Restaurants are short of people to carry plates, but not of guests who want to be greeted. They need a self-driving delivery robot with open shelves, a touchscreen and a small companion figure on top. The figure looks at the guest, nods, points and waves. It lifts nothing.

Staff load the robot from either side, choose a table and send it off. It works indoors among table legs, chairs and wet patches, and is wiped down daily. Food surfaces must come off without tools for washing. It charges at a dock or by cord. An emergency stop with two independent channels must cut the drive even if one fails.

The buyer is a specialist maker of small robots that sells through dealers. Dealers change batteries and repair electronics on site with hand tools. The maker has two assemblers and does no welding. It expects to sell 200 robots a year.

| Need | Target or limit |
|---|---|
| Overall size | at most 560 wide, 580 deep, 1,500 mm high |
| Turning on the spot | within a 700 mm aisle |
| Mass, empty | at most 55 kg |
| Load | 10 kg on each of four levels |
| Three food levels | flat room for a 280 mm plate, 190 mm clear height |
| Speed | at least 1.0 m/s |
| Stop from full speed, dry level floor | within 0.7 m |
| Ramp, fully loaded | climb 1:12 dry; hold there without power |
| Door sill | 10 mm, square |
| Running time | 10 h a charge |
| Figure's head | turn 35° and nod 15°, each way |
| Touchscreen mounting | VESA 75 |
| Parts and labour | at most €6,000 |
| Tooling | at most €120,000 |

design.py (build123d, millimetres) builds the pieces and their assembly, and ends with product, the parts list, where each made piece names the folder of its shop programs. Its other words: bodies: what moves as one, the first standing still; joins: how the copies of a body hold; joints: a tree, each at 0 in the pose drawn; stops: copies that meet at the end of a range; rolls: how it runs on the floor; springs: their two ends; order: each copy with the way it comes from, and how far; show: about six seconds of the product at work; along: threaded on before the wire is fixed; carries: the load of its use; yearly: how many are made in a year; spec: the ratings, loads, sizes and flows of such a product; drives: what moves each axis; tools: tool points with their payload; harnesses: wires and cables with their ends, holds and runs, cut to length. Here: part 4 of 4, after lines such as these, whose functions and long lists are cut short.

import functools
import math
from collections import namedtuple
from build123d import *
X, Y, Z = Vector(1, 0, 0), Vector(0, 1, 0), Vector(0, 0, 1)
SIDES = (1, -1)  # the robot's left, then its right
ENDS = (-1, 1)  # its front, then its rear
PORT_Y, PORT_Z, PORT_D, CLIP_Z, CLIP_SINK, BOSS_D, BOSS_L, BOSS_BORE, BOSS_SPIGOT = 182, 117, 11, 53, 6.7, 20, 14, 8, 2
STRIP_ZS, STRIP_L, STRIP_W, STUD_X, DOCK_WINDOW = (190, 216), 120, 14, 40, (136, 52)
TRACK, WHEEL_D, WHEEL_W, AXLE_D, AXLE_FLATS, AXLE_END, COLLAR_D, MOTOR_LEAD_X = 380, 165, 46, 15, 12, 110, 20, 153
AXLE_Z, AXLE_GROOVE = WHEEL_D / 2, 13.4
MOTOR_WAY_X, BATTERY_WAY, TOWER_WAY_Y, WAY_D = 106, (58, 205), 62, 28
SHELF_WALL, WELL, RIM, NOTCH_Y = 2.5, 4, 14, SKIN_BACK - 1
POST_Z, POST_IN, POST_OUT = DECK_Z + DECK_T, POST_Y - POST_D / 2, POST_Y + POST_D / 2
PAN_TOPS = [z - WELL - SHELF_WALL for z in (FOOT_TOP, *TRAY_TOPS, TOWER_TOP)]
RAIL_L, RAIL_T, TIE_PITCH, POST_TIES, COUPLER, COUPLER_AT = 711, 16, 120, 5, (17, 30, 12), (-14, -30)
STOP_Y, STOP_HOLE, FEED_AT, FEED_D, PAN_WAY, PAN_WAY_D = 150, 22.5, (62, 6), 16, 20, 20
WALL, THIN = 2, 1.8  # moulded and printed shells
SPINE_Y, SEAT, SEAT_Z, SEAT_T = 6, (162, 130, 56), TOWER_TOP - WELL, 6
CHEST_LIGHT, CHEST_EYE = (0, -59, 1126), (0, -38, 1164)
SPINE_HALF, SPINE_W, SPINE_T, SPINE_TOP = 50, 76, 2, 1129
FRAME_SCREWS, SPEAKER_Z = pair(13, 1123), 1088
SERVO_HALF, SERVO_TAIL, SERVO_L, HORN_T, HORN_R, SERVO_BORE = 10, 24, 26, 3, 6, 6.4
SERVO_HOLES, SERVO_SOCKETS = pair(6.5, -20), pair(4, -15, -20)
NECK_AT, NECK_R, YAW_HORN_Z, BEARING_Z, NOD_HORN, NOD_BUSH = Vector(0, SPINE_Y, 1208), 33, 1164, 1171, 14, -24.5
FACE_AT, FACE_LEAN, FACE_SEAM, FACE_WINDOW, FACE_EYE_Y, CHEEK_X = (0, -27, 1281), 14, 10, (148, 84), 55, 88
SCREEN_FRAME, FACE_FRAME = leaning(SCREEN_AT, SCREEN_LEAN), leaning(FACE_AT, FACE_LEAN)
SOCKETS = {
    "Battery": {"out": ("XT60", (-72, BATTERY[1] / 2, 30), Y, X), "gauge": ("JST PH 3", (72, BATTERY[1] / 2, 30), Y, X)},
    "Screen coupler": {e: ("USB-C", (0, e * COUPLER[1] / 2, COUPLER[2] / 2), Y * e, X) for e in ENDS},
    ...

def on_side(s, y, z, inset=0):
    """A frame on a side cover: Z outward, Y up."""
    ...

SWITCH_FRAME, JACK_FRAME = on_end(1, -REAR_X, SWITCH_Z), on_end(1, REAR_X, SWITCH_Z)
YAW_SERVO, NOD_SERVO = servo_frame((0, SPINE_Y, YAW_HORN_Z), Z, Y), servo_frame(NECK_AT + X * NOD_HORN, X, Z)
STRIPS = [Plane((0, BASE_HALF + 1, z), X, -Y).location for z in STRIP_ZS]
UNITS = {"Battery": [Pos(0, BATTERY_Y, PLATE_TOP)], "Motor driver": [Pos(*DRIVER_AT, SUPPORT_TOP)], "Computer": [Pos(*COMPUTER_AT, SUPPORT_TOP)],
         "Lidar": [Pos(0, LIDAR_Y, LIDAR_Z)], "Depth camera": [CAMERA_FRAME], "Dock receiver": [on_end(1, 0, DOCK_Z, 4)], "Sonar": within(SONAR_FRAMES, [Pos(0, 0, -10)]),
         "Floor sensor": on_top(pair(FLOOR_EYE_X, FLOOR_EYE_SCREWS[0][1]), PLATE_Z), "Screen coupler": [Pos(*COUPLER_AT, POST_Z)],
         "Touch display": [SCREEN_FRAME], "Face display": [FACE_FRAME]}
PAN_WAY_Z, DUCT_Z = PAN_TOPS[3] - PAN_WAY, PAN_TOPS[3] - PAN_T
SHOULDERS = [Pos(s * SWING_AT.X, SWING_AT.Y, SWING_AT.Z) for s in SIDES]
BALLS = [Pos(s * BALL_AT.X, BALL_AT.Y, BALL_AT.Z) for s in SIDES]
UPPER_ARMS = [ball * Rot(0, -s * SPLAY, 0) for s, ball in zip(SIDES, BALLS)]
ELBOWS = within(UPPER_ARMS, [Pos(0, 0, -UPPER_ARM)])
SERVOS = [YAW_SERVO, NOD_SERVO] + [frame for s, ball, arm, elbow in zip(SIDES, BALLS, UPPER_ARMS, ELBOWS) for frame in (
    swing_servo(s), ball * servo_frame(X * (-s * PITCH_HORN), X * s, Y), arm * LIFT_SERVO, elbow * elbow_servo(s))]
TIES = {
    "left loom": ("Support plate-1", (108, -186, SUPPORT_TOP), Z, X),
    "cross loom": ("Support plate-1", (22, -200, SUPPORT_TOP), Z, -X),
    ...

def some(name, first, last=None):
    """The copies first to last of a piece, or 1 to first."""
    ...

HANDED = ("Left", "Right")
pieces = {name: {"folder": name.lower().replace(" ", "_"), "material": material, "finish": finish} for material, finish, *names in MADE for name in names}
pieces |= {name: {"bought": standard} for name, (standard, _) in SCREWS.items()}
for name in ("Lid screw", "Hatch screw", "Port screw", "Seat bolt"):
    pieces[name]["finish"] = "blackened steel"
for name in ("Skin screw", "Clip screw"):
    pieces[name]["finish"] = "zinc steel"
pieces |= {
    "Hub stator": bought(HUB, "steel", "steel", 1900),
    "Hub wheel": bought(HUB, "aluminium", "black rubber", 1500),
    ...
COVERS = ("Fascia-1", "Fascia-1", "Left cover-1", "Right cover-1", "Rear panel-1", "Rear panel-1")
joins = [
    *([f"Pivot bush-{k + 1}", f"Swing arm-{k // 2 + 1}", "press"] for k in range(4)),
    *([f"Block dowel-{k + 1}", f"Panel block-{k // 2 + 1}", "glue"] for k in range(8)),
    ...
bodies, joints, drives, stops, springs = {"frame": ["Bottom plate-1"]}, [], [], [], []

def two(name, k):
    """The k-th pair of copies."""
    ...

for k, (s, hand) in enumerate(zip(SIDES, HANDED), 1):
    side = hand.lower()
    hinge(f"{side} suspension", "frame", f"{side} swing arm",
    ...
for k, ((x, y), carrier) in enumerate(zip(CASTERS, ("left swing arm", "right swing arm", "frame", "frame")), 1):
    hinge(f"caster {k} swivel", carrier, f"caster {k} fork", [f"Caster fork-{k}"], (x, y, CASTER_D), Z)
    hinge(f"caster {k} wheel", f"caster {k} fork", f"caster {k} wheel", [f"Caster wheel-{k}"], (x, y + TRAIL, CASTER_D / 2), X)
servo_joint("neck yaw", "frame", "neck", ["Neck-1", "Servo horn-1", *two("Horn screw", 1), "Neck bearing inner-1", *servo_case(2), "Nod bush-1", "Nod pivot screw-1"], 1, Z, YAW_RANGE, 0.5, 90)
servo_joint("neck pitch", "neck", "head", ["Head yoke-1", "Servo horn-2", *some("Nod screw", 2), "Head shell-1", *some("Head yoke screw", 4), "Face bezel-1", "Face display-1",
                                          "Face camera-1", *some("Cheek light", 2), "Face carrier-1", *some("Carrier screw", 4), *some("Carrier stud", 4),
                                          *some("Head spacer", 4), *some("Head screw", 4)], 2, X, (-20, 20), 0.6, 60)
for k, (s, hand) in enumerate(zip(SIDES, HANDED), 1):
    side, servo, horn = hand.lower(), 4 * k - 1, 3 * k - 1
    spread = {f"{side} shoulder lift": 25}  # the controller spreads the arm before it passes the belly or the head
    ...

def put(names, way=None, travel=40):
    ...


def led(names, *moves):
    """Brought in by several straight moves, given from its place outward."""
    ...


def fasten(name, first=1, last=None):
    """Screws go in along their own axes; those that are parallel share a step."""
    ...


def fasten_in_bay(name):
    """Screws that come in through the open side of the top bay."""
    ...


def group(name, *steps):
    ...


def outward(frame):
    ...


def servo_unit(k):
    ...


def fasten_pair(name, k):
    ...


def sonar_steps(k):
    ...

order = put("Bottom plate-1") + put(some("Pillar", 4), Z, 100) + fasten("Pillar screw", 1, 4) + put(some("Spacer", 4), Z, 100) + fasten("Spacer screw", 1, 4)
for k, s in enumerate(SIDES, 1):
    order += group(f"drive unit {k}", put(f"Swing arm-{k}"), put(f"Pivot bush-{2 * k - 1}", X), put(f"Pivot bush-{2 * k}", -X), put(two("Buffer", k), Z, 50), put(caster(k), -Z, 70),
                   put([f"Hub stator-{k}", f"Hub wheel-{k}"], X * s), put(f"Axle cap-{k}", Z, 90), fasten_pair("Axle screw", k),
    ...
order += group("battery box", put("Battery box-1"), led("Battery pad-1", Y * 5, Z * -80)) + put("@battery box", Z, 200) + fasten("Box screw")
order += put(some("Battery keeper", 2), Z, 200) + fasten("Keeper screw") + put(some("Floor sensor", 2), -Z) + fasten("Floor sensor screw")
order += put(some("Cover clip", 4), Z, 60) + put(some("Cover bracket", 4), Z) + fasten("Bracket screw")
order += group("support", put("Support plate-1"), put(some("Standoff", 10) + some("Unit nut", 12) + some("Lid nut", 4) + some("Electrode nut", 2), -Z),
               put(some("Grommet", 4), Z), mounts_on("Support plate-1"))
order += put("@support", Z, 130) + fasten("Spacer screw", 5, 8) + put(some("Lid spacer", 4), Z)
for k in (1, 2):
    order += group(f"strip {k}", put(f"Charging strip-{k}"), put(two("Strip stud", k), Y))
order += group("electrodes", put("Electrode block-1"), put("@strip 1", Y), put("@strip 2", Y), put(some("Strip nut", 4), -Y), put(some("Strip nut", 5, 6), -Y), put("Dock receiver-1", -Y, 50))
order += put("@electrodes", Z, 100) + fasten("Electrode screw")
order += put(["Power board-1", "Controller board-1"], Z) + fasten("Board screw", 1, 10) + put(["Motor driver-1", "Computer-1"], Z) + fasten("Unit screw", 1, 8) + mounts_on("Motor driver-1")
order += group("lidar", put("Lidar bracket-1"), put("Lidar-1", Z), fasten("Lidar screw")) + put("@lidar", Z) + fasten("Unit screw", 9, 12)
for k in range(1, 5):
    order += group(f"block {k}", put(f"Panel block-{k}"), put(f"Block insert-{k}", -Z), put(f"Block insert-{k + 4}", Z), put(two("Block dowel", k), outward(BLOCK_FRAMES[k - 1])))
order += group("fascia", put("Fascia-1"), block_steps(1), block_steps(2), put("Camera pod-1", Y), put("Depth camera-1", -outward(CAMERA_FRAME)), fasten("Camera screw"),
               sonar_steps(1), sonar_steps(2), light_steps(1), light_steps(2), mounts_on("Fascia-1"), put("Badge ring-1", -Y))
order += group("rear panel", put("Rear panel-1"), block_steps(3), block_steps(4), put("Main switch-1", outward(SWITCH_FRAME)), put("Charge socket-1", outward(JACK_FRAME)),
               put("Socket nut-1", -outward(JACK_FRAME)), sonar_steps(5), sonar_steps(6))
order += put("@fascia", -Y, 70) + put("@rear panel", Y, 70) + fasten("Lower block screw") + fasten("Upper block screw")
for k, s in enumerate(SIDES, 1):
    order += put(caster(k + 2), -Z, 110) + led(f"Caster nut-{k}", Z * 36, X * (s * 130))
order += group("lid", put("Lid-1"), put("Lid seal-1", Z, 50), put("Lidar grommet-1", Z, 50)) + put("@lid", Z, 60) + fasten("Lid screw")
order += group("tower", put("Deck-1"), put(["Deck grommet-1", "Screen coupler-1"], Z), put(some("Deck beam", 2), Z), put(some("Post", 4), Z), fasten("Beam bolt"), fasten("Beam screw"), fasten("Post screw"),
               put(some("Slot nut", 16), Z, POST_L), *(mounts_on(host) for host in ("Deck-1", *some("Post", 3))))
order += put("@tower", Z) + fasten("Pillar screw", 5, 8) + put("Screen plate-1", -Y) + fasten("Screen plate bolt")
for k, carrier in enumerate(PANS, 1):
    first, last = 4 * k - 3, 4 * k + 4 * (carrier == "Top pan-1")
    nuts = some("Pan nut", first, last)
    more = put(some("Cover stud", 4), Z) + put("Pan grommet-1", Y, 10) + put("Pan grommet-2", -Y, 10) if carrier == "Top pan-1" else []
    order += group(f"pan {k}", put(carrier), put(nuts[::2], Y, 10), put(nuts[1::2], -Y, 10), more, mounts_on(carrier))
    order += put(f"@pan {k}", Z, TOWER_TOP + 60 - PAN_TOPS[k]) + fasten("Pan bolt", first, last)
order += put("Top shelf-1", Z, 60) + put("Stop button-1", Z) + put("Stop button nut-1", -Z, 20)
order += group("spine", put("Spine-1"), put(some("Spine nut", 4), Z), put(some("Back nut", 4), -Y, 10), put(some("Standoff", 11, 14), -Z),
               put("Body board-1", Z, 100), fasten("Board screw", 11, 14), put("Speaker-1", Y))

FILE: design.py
order += put("Seat-1", Z) + put("@spine", Z) + fasten_in_bay("Seat bolt")
order += group("chest", put("Chest frame-1"), *(put(servo_unit(k), -Z, 60) + fasten_pair("Servo screw", k) for k in (1, 3, 7)),
               put(some("Swing bush", 2), Z), put(["Neck bearing outer-1", "Neck bearing inner-1"], Z))
order += put("@chest", Z) + fasten("Frame screw")
for k, (s, hand) in enumerate(zip(SIDES, HANDED), 1):
    servo, horn = 4 * k - 1, 3 * k - 1
    across, down = UPPER_ARMS[k - 1].x_axis.direction * s, -outward(UPPER_ARMS[k - 1])
    order += group(f"forearm {k}", put(f"{hand} elbow-1"), led(servo_unit(servo + 3), across * 3.5, down * 40), fasten_pair("Servo screw", servo + 3), put(f"Elbow bush-{k}", across))
    order += group(f"yoke {k}", put(f"{hand} arm yoke-1"), put(f"Lift bush-{k}", -Y))
    order += put(f"{hand} shoulder-1", Z) + fasten_pair("Horn screw", horn) + put(servo_unit(servo + 1), Z)
    order += put(f"{hand} shoulder cap-1", Z) + fasten("Shoulder screw", k, k) + fasten_pair("Servo screw", servo + 1) + put(f"Pitch bush-{k}", X * s)
    order += put(f"@yoke {k}", X * s) + fasten_pair("Arm yoke screw", k) + put(servo_unit(servo + 2), X * s) + fasten_pair("Horn screw", horn + 1)
    order += put(f"{hand} arm back-1", Y) + fasten_pair("Servo screw", servo + 2) + put(f"@forearm {k}", -Y, 50) + put(f"{hand} arm front-1", -Y)
    order += fasten_pair("Arm screw", k) + led(two("Horn screw", horn + 2), across * -16, Y * -90)  # driven with the arm raised
    order += led(f"Hand-{k}", down * 12, Y * -60) + fasten("Hand screw", k, k)
order += put("Neck-1", Z) + fasten_pair("Horn screw", 1) + led(servo_unit(2), X * -3.5, Z * 50) + fasten_pair("Servo screw", 2)
order += group("chest shell", put("Torso front-1"), put("Chest lens-1", -Y), put(["Chest lamp-1", "Presence sensor-1"], Y))
order += put("@chest shell", -Y, 100) + fasten("Chest screw") + led("Torso back-1", Y * 45, Z * 220) + fasten("Back screw")
gaze, crown = outward(FACE_FRAME), FACE_FRAME.y_axis.direction
order += led("Head yoke-1", X * 1.7, crown * 50) + fasten("Nod screw") + put("Nod bush-1", -X, 20) + fasten("Nod pivot screw") + put("Head shell-1", crown, 90) + fasten("Head yoke screw")
order += group("carrier", put("Face carrier-1"), put(some("Carrier stud", 4), gaze))
order += group("face", put("Face bezel-1"), put(["Face display-1", "Face camera-1", *some("Cheek light", 2)], -gaze), put("@carrier", -gaze), fasten("Carrier screw"),
               put(some("Head spacer", 4), -gaze))
order += put("@face", gaze, 90) + fasten("Head screw")

back = -outward(SCREEN_FRAME)
order += group("screen back", put("Screen back-1"), put(some("Insert", 4), back))
order += group("touchscreen", put("Screen bezel-1"), put("Touch display-1", back), put("@screen back", back), fasten("Screen screw"), put("Screen mount-1", back), fasten("VESA screw"))
for k, (e, skin) in enumerate(zip(ENDS, ("Front skin-1", "Rear skin-1")), 1):
    order += group(f"upright {k}", put(skin), put([f"{hand} rail-{k}" for hand in HANDED], Y * -e)) + put(f"@upright {k}", Y * e, 60)
order += fasten("Skin screw") + put("@touchscreen", -Y) + fasten_in_bay("Mount screw")
order += led("Cable cover-1", Z * -50, X * 380) + led(some("Cover nut", 4), Z * -50, X * 380)
for k, e in enumerate(ENDS, 1):
    order += led([f"{bay} liner-{k}" for bay in ("Lower", "Middle", "Upper")], Y * (-e * 30), X * 330)
order += fasten("Liner screw") + led("Bottom pan-1", Z * 40, X * 400) + fasten("Bottom pan screw")
for k, s in enumerate(SIDES, 1):
    bosses = [put(boss, -outward(on_side(s, e * PORT_Y, PORT_Z))) for boss, e in zip(two("Cover boss", k), ENDS)]
    order += group(f"side {k}", put(COVERS[k + 1]), *bosses, sonar_steps(k + 2)) + put(f"@side {k}", X * s, 100)
order += group("hatch", put("Battery hatch-1"), put(some("Hatch insert", 2), -Y), put(some("Hatch post", 2), -Y))
order += fasten("Port screw") + fasten("Clip screw") + put("Battery-1", Y, 380) + put("@hatch", Y, 90) + fasten("Hatch screw")
order += led("Bottom shelf-1", Z * 45, X * 460) + led(some("Tray", 2), Z * 20, X * 440)


# ---------------------------------------------------------------- Wiring
# 25.6 V, 16 A, 23 A peak: battery, 25 A blade fuse F1. Charging, 5 A, from strips or socket, each through its diode, and F2.
#   The pack reports its charge and temperature by the gauge lead (CAN); the power board senses strips and socket.
# Drive, 25.6 V, 12 A, 17 A peak: through the 30 A relays K1 and K2, with precharge, to the motor driver.
#   Each hub motor: phases (7.5 A, 15 A peak), Hall and encoder lines and the brake's coil (0.3 A) from the driver, by its motor cable.
# Stop: either channel of the button, or a cord in the charge socket, takes STOP low. The driver then brakes at 1.5 m/s2, and the servo supply goes off.
#   Each channel also opens its own relay, 1.2 s later; the wheel brakes close whenever the driver has no supply. Channels and contacts are read back.
#   Channel B also opens the precharge path round K2, so that either relay alone cuts the drive.
# Servos, 12 V, two rails of 2.2 A, 4.4 A peak: converters U3 and U4 (6 A each), behind both relays and F6, through the 3 A fuses F7 and F8, by the feed.
#   The body board has four fused branches: each arm's pitch, lift and elbow (1.2 A, 2.6 A peak), both swings, and the neck (each 1 A, 1.8 A peak).
# 25.6 V, 1.8 A: through F3 and the main switch to the relay coils and the two small converters.
# 12 V, 2.2 A of 3, converter U1: computer (lidar, depth camera and touchscreen at 5 V, by their own cables), rear sonars, dock receiver and,
#   behind F4, controller board (sonars and floor sensors at 5 V, light bars at 12 V, by the two sensor looms; STOP and CAN by the link).
# 12 V, 0.9 A of 2, converter U2 and F5, by the feed: body board, head (display, camera, cheek lights), speaker, chest lamp and presence sensor.
# CAN ends in 120 ohm on the controller board and on the body board. The tower's three cables part at plug pairs on the deck.

HEAD_NETS = ["+12V_HEAD", "GND", "TX", "RX", "AUDIO", "GND"]
SAME_BUS = "not needed: every servo socket has the same pins, on one bus"
harnesses = []


def loom_nets(side):
    return ["+5V", f"TRIG_{side}F", f"ECHO_{side}F", "GND", "+5V", f"TRIG_{side}S", f"ECHO_{side}S", "GND", "+5V", f"FLOOR_{side}", "GND", "+12V", f"LIGHT_{side}"]


def via(frame, *points):
    return [[round(v, 2) for v in (frame * Pos(point)).position] for point in points]


def handed(s, *points):
    return [[s * x, y, z] for x, y, z in points]


def end(copy, by, frame, at, out, row=X, **more):
    turn = lambda way: list((frame * Pos(way)).position - frame.position)
    return {"on": copy, "by": by, "at": via(frame, at)[0], "out": turn(out), "row": turn(row), **more}


def socket(unit, name="out", k=1, **more):
    plug, *mouth = SOCKETS[unit][name]
    return end(f"{unit}-{k}", plug, UNITS[unit][k - 1], *mouth, **more)


def header(board, ref, **more):
    return {"board": f"{board} board-1", "ref": ref, **more}


def servo_socket(k, which, **more):
    return end(f"Servo-{k}", "JST EH 3", SERVOS[k - 1], SERVO_SOCKETS[which], -Z, Y, keyed=SAME_BUS, **more)


def ties(d, *names):
    """Cable ties round a bundle of diameter d."""
    return {name: {"tie": f"Tie mount-{list(TIES).index(name) + 1}", "at": list(Vector(TIES[name][1]) + TIES[name][2] * (4.3 + d / 2)), "along": list(TIES[name][3])} for name in names}


def wires(a, b, nets, size, amps, first=1):
    """Pin for pin, from pin first at a and pin 1 at b. Signal wires are light."""
    colours, out = ["white", "yellow", "green", "blue", "orange", "violet"], []
    for k, net in enumerate(nets):
        power = net[0] == "+" or net in ("BAT", "DRIVE", "SWITCH", "SOCKET", "AUX")
        colour = "black" if net == "GND" else "red" if power else colours.pop(0)
        out.append([net, f"{a}.{first + k}", f"{b}.{k + 1}", f"{size} {colour}", amps if power or net in ("GND", "U", "V", "W", "BRAKE") else 0.05])
    return out


def harness(name, after, ends, runs, holds=None, **conductors):
    harnesses.append({"name": name, "after": after, "ends": ends, "holds": holds or {}, "runs": runs, **conductors})


def lead(name, after, a, b, way, nets, size, amps, holds=None, cover=None):
    """A harness with two ends."""
    run = ["a", *way, "b"]
    harness(name, after, {"a": a, "b": b}, [{"via": run, "cover": cover} if cover else run], holds, wires=wires("a", "b", nets, size, amps))


BASE_OPEN, TOWER_ON = "Upper block screw-1", "Pillar screw-5"
lead("Battery lead", BASE_OPEN, header("Power", "J1"), socket("Battery", after="Battery-1"),
     [160, [-65, 184, 222], [-60, 203, 215], [-58, 207, 170], [-65, 212, 143], [-71, 202, 126]], ["GND", "BAT"], "AWG14 silicone", 16)
lead("Gauge lead", BASE_OPEN, header("Power", "J9"), socket("Battery", "gauge", after="Battery-1"),
     [140, [66, 192, 203], [60, 206, 196], [58, 206, 170], [64, 207, 140], [71, 194, 125]], ["CANH", "CANL", "GND"], "AWG26", 0.05, cover="twisted")
lead("Switch lead", BASE_OPEN, header("Power", "J2"), end("Main switch-1", "spade 4.8", SWITCH_FRAME, (0, 0, -19), -Z, pitch=8),
     [85, [-82, 156, 212], [-87, 182, 221]], ["SWITCH", "AUX"], "AWG20", 1.8)
harness("Charging leads", BASE_OPEN,
        {"board": header("Power", "J5"), "socket": end("Charge socket-1", "solder", JACK_FRAME, (0, 0, -13), -Z, pitch=4),
         **{name: end(f"Strip nut-{k}", "ring M4", frame, (STUD_X, 0, 8.2), X, Z) for name, k, frame in (("minus", 1, STRIPS[0]), ("plus", 3, STRIPS[1]))}},
        [["board", 110, [54, 190, 224], [84, 196, 226], [98, 212, 219], "socket"], ["board", 115, [46, 198, 222], [68, 216, 226], [74, 235, 218], "plus"],
         ["board", 105, [48, 202, 213], [70, 216, 206], [70, 236, 192], "minus"]],
        wires=[["STRIP", "board.1", "plus.1", "AWG18 silicone red", 5], ["GND", "board.2", "minus.1", "AWG18 silicone black", 5], *wires("board", "socket", ["SOCKET", "GND"], "AWG18 silicone", 5, 3)])
lead("Dock lead", BASE_OPEN, header("Power", "J12", keyed="red housing"), socket("Dock receiver"), [65, [-11, 197, 203], [-2, 220, 204]], ["+3V3", "BEACON", "GND"], "AWG28", 0.01)
lead("Drive supply", BASE_OPEN, header("Power", "J3"), socket("Motor driver", "supply"), [155, [50, 156, 230], [50, 112, 244], [50, 72, 240]], ["GND", "DRIVE"], "AWG14 silicone", 12)
for k, (s, hand) in enumerate(zip(SIDES, HANDED), 1):
    lead(f"{hand} rear sonar lead", BASE_OPEN, header("Power", f"J{9 + k}"), socket("Sonar", k=k + 4),
         [70, *handed(s, (83, 180, 203), (94, 200, 197))], ["+5V", f"TRIG_{hand[0]}", f"ECHO_{hand[0]}", "GND"], "AWG28", 0.02)
    harness(f"{hand} motor cable", BASE_OPEN,
            {"motor": end(f"Hub stator-{k}", "lead", Pos(), (s * MOTOR_LEAD_X, 0, AXLE_Z + COLLAR_D / 2), Z),
             "phases": socket("Motor driver", f"phases {s}"), "feedback": socket("Motor driver", f"feedback {s}")},
            [{"via": ["motor", 200, *handed(s, (151, -14, 116), (133, -42, 128), (111, -22, 140), (MOTOR_WAY_X, 0, 170), (104, 4, 205)), "fork"], "cover": "braid"},
             ["fork", 54, *handed(s, (70, -2, 232)), "phases"], ["fork", 60, *handed(s, (70, 16, 227)), "feedback"]],
            {"fork": {"at": [s * 94, 6, 222], "along": [-s, 0, 1]}},
            wires=wires("motor", "phases", "UVW", "AWG18 silicone", 7.5)
            + wires("motor", "feedback", ["+5V", "GND", "HALL_U", "HALL_V", "HALL_W", "ENC_A", "ENC_B", "+24V_BRAKE", "BRAKE"], "AWG28 silicone", 0.3, 4))
lead("Computer supply", BASE_OPEN, header("Power", "J6"), socket("Computer", "supply"),
     [130, [-78, 82, 206], [-120, 82, 186], [-141, 62, 178], "supply", 140, [-142, -15, 184], [-134, -44, 222]], ["+12V", "GND"], "AWG22", 1.8, ties(3, "supply"))
lead("Link", BASE_OPEN, header("Power", "J7", keyed="not needed: pin for pin, either way round"), header("Controller", "J1"),
     [125, [92, 102, 208], [124, 88, 188], [141, 68, 178], "link", 135, [141, -12, 182], [126, -42, 208]], ["+12V_LINK>+12V", "GND", "STOP", "CANH", "CANL"], "AWG24", 0.3, ties(4, "link"), "twisted")
lead("Drive bus", BASE_OPEN, header("Controller", "J2"), socket("Motor driver", "bus"), [108, [77, -56, 212], [58, -42, 231], [33, -21, 224]], ["CANH", "CANL", "GND", "STOP"], "AWG26", 0.05, cover="twisted")
lead("Host lead", BASE_OPEN, header("Controller", "J3"), socket("Computer", "host"), [145, [46, -82, 208], [0, -80, 216], [-44, -82, 222]], ["TX", "RX", "GND"], "AWG26", 0.05, cover="twisted")
lead("Lidar lead", BASE_OPEN, socket("Computer", "lidar"), socket("Lidar"), [85, [-92, -135, 227], [-62, -131, 236]], ["+5V", "GND", "TX", "RX", "SPIN"], "AWG26", 0.4)
lead("Camera lead", BASE_OPEN, socket("Computer", "camera", keyed="red housing"), socket("Depth camera"),
     [125, [-64, -150, 222], [-36, -182, 214], [-13, -203, 207]], ["+5V", "D-", "D+", "GND"], "AWG28", 0.3, cover="twisted")
for k, (s, hand) in enumerate(zip(SIDES, HANDED), 1):
    nets, tie, low_tie = loom_nets(hand[0]), f"{hand.lower()} loom", f"{hand.lower()} fascia"
    trunk = [110, [104, -152, 206], [82, -168, 194], [86, -185, 180], tie] if s > 0 else [115, [74, -156, 206], [52, -192, 184], "cross loom", 140, [-45, -197, 178], tie]
    harness(f"{hand} sensor loom", BASE_OPEN,
            {"board": header("Controller", f"J{3 + k}", keyed=("red", "white")[k - 1] + " housing"), "front": socket("Sonar", k=k), "side": socket("Sonar", k=k + 2),
             "floor": socket("Floor sensor", k=k), "light": {"board": f"Light board-{k}", "ref": "J1"}},
            [{"via": ["board", *trunk], "cover": "braid"},
             [tie, 95, *handed(s, (126, -192, 184), (112, -202, 198), (88, -208, 190)), "front"],
             [tie, 60, *handed(s, (134, -190, 180), (134, -204, 190)), "light"],
             {"via": [tie, 210, *handed(s, (150, -183, 180), (168, -150, 198), (160, -100, 208), (184, -100, 190)), "side"], "cover": "braid"},
             [tie, 150, *handed(s, (126, -193, 177), (112, -205, 177), (78, -217, 177), (69, -228, 168), (59, -237, 146)), low_tie, 34, "floor"]],
            ties(5, tie, *["cross loom"] * (s < 0)) | ties(2, low_tie),
            wires=[wire for to, a, z in (("front", 0, 4), ("side", 4, 8), ("floor", 8, 11), ("light", 11, 13))
                   for wire in wires("board", to, [net + ">LIGHT" * net.startswith("LIGHT") for net in nets[a:z]], "AWG28", 0.1, a + 1)])


def climb(name):
    """Up a post from tie to tie."""
    return [item for k in range(1, POST_TIES + 1) for item in (TIE_PITCH + 1, f"{name} post {k}")][1:]


def tower_ties(name, d):
    """Closed while the tower is still bare."""
    return {key: tie | {"after": TOWER_ON} for key, tie in ties(d, *(key for key in TIES if key.startswith(name))).items()}


def plug_pair(upper, lower, by, x, y, way):
    """The ends of a tower cable and of its tail in the base, which meet on the deck."""
    return [{"by": by, "at": [x, y, POST_Z + 7], "out": list(out), "row": list(X), "mates": other, "after": "Seat bolt-1"} for out, other in ((way, f"{lower}.b"), (-way, f"{upper}.a"))]


STOP_NETS = ["AUX", "STOP_A", "AUX", "STOP_B"]
FEED_NETS = ["+12V_FEED", "CANH", "GND", "+12V_SERVO_A", "GND", "CANL", "GND", "+12V_SERVO_B"]
upper, lower = plug_pair("Stop cable", "Stop tail", "JST SM 4", 18, 122, Y)
lead("Stop tail", TOWER_ON, header("Power", "J4", after=BASE_OPEN), lower, [160, [-12, 78, 222], [0, 68, 262], [1, 69, 288], [10, 88, 302]], STOP_NETS, "AWG24", 0.05, cover="braid")
lead("Stop cable", "Stop button nut-1", upper, end("Stop button-1", "solder", Pos(), (0, STOP_Y + 11, SEAT_Z - 15), Y, pitch=2.5),
     [34, "stop deck", 125, [23, 190, 295], [36, 203, 310], [43, 202, 345], *climb("stop"),
      86, "stop top", 140, [36, 203, 985], [10, 208, 1008], [0, 195, PAN_WAY_Z], [0, 178, 1020]], STOP_NETS, "AWG24", 0.05, tower_ties("stop", 4), "braid")
upper, lower = plug_pair("Companion feed", "Feed tail", "Micro-Fit 2x4", 14, -10, -Y)
lead("Feed tail", TOWER_ON, header("Power", "J8", after=BASE_OPEN), lower, [175, [16, 78, 222], [6, 60, 260], [5, 58, 288], [9, 38, 304]], FEED_NETS, "AWG24", 2.2, cover="twisted")
lead("Companion feed", "Seat bolt-1", upper, header("Body", "J1"),
     [60, "feed deck 1", 80, "feed deck 2", 135, [30, -184, 294], [38, -201, 310], [43, -202, 345], *climb("feed"),
      300, [40, -201, 940], [30, -202, 996], [6, -202, 1012], [2, -184, PAN_WAY_Z + 2], [24, -130, 1026], "top pan",
      205, [48, -45, 1024], [60, -12, 1017], [*FEED_AT, 1035], [68, 6, 1068], [56, 6, 1088]],
     ["+12V_FEED>+12V", *FEED_NETS[1:]], "AWG24", 2.2, tower_ties("feed", 5) | ties(5, "top pan"), "twisted")
upper, lower = (socket("Screen coupler", e) for e in ENDS)
USB = [{"kind": "USB cable", "d": 4, "from": "a", "to": "b", "amps": 1.2}]
harness("Screen tail", TOWER_ON, {"a": socket("Computer", "screen", after=BASE_OPEN), "b": lower},
        [["a", 66, [-3, -48, 202], "driver", 205, [0, 15, 214], [-5, 48, 236], [-5, 63, 270], [-5, 60, 292], [-9, 36, 307], "b"]],
        {"driver": ties(4, "driver")["driver"] | {"after": BASE_OPEN}}, cables=USB)
harness("Screen cable", "Seat bolt-1", {"a": upper, "b": socket("Touch display")},
        [["a", 86, "screen deck", 135, [-30, -182, 294], [-38, -202, 314], [-43, -202, 348], *climb("screen"),
          140, [-24, -201, 905], [-2, -198, 935], [0, -208, 962], "b"]], tower_ties("screen", 4), cables=USB)


def servo_lead(name, after, a, b, way, branch, amps):
    """amps: at the rated torques. A lead that runs through a hollow output gets one of its housings after threading."""
    lead(name, after, a, b, way, ["GND", f"+12V_{branch.upper()}", "BUS"], "AWG28 silicone" if amps > 0.6 else "AWG30 silicone", amps)


THROUGH_SERVO = [(0, 0, -SERVO_L - 1), (0, 0, -13), (0, 0, 2)]


for k, (s, hand) in enumerate(zip(SIDES, HANDED), 1):
    first, ball, arm, elbow = 4 * k - 1, BALLS[k - 1], UPPER_ARMS[k - 1], ELBOWS[k - 1]
    near, far = k - 1, 2 - k
    servo_lead(f"{hand} swing lead", "Frame screw-3", header("Body", f"J{7 + k}", keyed=SAME_BUS), servo_socket(first, near), [50, [s * 40, -15, 1084]], "swing", 0.45)
    servo_lead(f"{hand} pitch lead", f"Servo-{first + 1}", header("Body", f"J{1 + k}", keyed=SAME_BUS, fitted_in_place=True), servo_socket(first + 1, far),
               [120, [s * 50, -10, 1082], *via(SERVOS[first - 1], *THROUGH_SERVO), *via(SHOULDERS[k - 1], *handed(s, (0, 0, -21), (-2, 6, -11), (0, 16, -6)))], hand, 1.2)
    servo_lead(f"{hand} lift lead", f"Horn screw-{6 * k - 1}", servo_socket(first + 1, near, after=f"Servo-{first + 1}"), servo_socket(first + 2, near, fitted_in_place=True),
               [105, *via(SHOULDERS[k - 1], *handed(s, (1, 20, 4), (-1, 14, 3), (0, 8.5, 0))), *via(SERVOS[first], *THROUGH_SERVO[1:]),
                *via(ball, *handed(s, (-17, 0, 0), (-13, -6, 0), (-9, -13.5, -1))), *via(arm, *handed(s, (-1, -14.5, -5), (-3, -14, -12)))], hand, 0.7)
    servo_lead(f"{hand} elbow lead", f"@forearm {k}", servo_socket(first + 2, far), servo_socket(first + 3, near),
               [92, *via(arm, *handed(s, (5, -10.5, -18), (6, -8, -30), (10, 2, -40), (11.5, 6, -48))), *via(elbow, *handed(s, (12, 1, 0), (10.5, -3, -10)))], hand, 0.3)
servo_lead("Yaw lead", "Frame screw-3", header("Body", "J4", keyed=SAME_BUS), servo_socket(1, 1), [85, [8, 24, 1100]], "neck", 1)
servo_lead("Nod lead", "Servo screw-3", servo_socket(1, 0), servo_socket(2, 0, fitted_in_place=True),
           [121, *via(YAW_SERVO, (4, -12, -30), (3, -6, -33), (1.7, 0, -26), (1.7, 0, 2)), *via(Pos(NECK_AT), (-4, -2, -24), (-13.5, -5, -10), (-14.3, -5, 7))], "neck", 0.55)
lead("Head cable", "Servo screw-3", header("Body", "J5"), socket("Face display", "body", fitted_in_place=True),
     [365, [-8, 14, 1095], *via(YAW_SERVO, (-1, 0, -36), (-1, 0, -13), (-1, 0, 4)), *via(Pos(NECK_AT), (0, 3, -24), (0, 17, -8), (0, 19, 10)),
      *via(FACE_FRAME, (20, -42, -72), (40, -25, -70), (38, 15, -65), (30, 5, -42))], HEAD_NETS, "AWG28 silicone", 0.6)
lead("Speaker lead", "Speaker-1", header("Body", "J6"), end("Speaker-1", "solder", Pos(), (10, SPINE_Y + SPINE_HALF + 4, SPEAKER_Z), X, Z, pitch=3),
     [80, [44, 36, 1076], [43, 54, 1087], [30, 60, 1088]], ["SPK_P", "SPK_N"], "AWG28 silicone", 0.4)
harness("Chest leads", "@chest shell",
        {"board": header("Body", "J7"), "eye": end("Presence sensor-1", "lead", Pos(CHEST_EYE), Y * 11, Y), "lamp": end("Chest lamp-1", "lead", Pos(CHEST_LIGHT), Y * 11, Y)},
        [["board", 50, "fork"], ["fork", 37, [0, -34, 1122], "lamp"], ["fork", 75, [0, -28, 1135], [0, -17, 1154], "eye"]],
        {"fork": {"at": [-2, -27, 1104], "along": [0, 0, 1]}},
        wires=wires("board", "eye", ["+3V3", "PIR", "GND"], "AWG28 silicone", 0.02) + wires("board", "lamp", ["LAMP", "GND"], "AWG28 silicone", 0.02, 4))
lead("Face camera lead", "Carrier screw-1", socket("Face display", "camera"), end("Face camera-1", "lead", FACE_FRAME, (0, FACE_EYE_Y, -WALL - 5), -Z),
     [65, *via(FACE_FRAME, (0, 28, -33), (0, 49, -27))], ["+5V", "D-", "D+", "GND"], "AWG30 silicone", 0.1, cover="twisted")
for k, (s, hand) in enumerate(zip(SIDES, HANDED), 1):
    lead(f"{hand} cheek lead", "Carrier screw-1", socket("Face display", f"cheek {s}"), end(f"Cheek light-{k}", "lead", FACE_FRAME, (s * CHEEK_X, 0, -WALL - 4), -Z, Y),
         [75, *via(FACE_FRAME, *handed(s, (52, 3, -33), (80, 1, -26)))], ["+5V", "GND"], "AWG30 silicone", 0.04)


def both_arms(**values):
    return {f"{hand.lower()} {name.replace('_', ' ')}": value for hand in HANDED for name, value in values.items()}


product = {
    "name": "Restaurant delivery robot with companion",
    "yearly": 200,
    "pieces": pieces,
    "bodies": bodies,
    "joins": joins,
    "joints": joints,
    "stops": stops,
    "springs": springs,
    "drives": drives,
    "rolls": {"along": [0, -1, 0], "wheels": [["left wheel", "Hub wheel-1"], ["right wheel", "Hub wheel-2"], *([f"caster {k} wheel", f"Caster wheel-{k}"] for k in range(1, 5))]},
    "tools": [{"on": level, "at": [0, 0, z + SHELF_WALL], "payload_kg": 10} for level, z in zip(("Bottom shelf-1", "Tray-1", "Tray-2"), PAN_TOPS)],
    "carries": [{"on": [level], "newtons": 100} for level in ("Bottom shelf-1", "Tray-1", "Tray-2", "Top shelf-1")],
    "harnesses": harnesses,
    "order": order,
    "show": [
        {"move": {"roll": 600}, "seconds": 2},
        {"move": {"neck yaw": -35, "neck pitch": 15, "right shoulder lift": 65, "right elbow": 30, "left shoulder pitch": 60, "left elbow": 70}, "seconds": 1},
        {"move": {"neck yaw": 0, "neck pitch": -10, **both_arms(shoulder_pitch=95, shoulder_lift=50, shoulder_swing=45, elbow=40)}, "seconds": 1},
        {"move": {"neck yaw": 30, **both_arms(shoulder_pitch=150, shoulder_lift=40, shoulder_swing=0, elbow=70)}, "seconds": 0.8},
        {"move": {"neck yaw": 0, "neck pitch": 0, **both_arms(shoulder_pitch=0, shoulder_lift=0, elbow=0)}, "seconds": 1.3},
        {"move": {"roll": 0}, "seconds": 1.5},
    ],
    "spec": {"size": [500, 519, 1350], "grams": 48000, "volts": 25.6, "watts": 60, "run_hours": 10, "mates": [["Screen back-1", "VESA 75"]]},
}
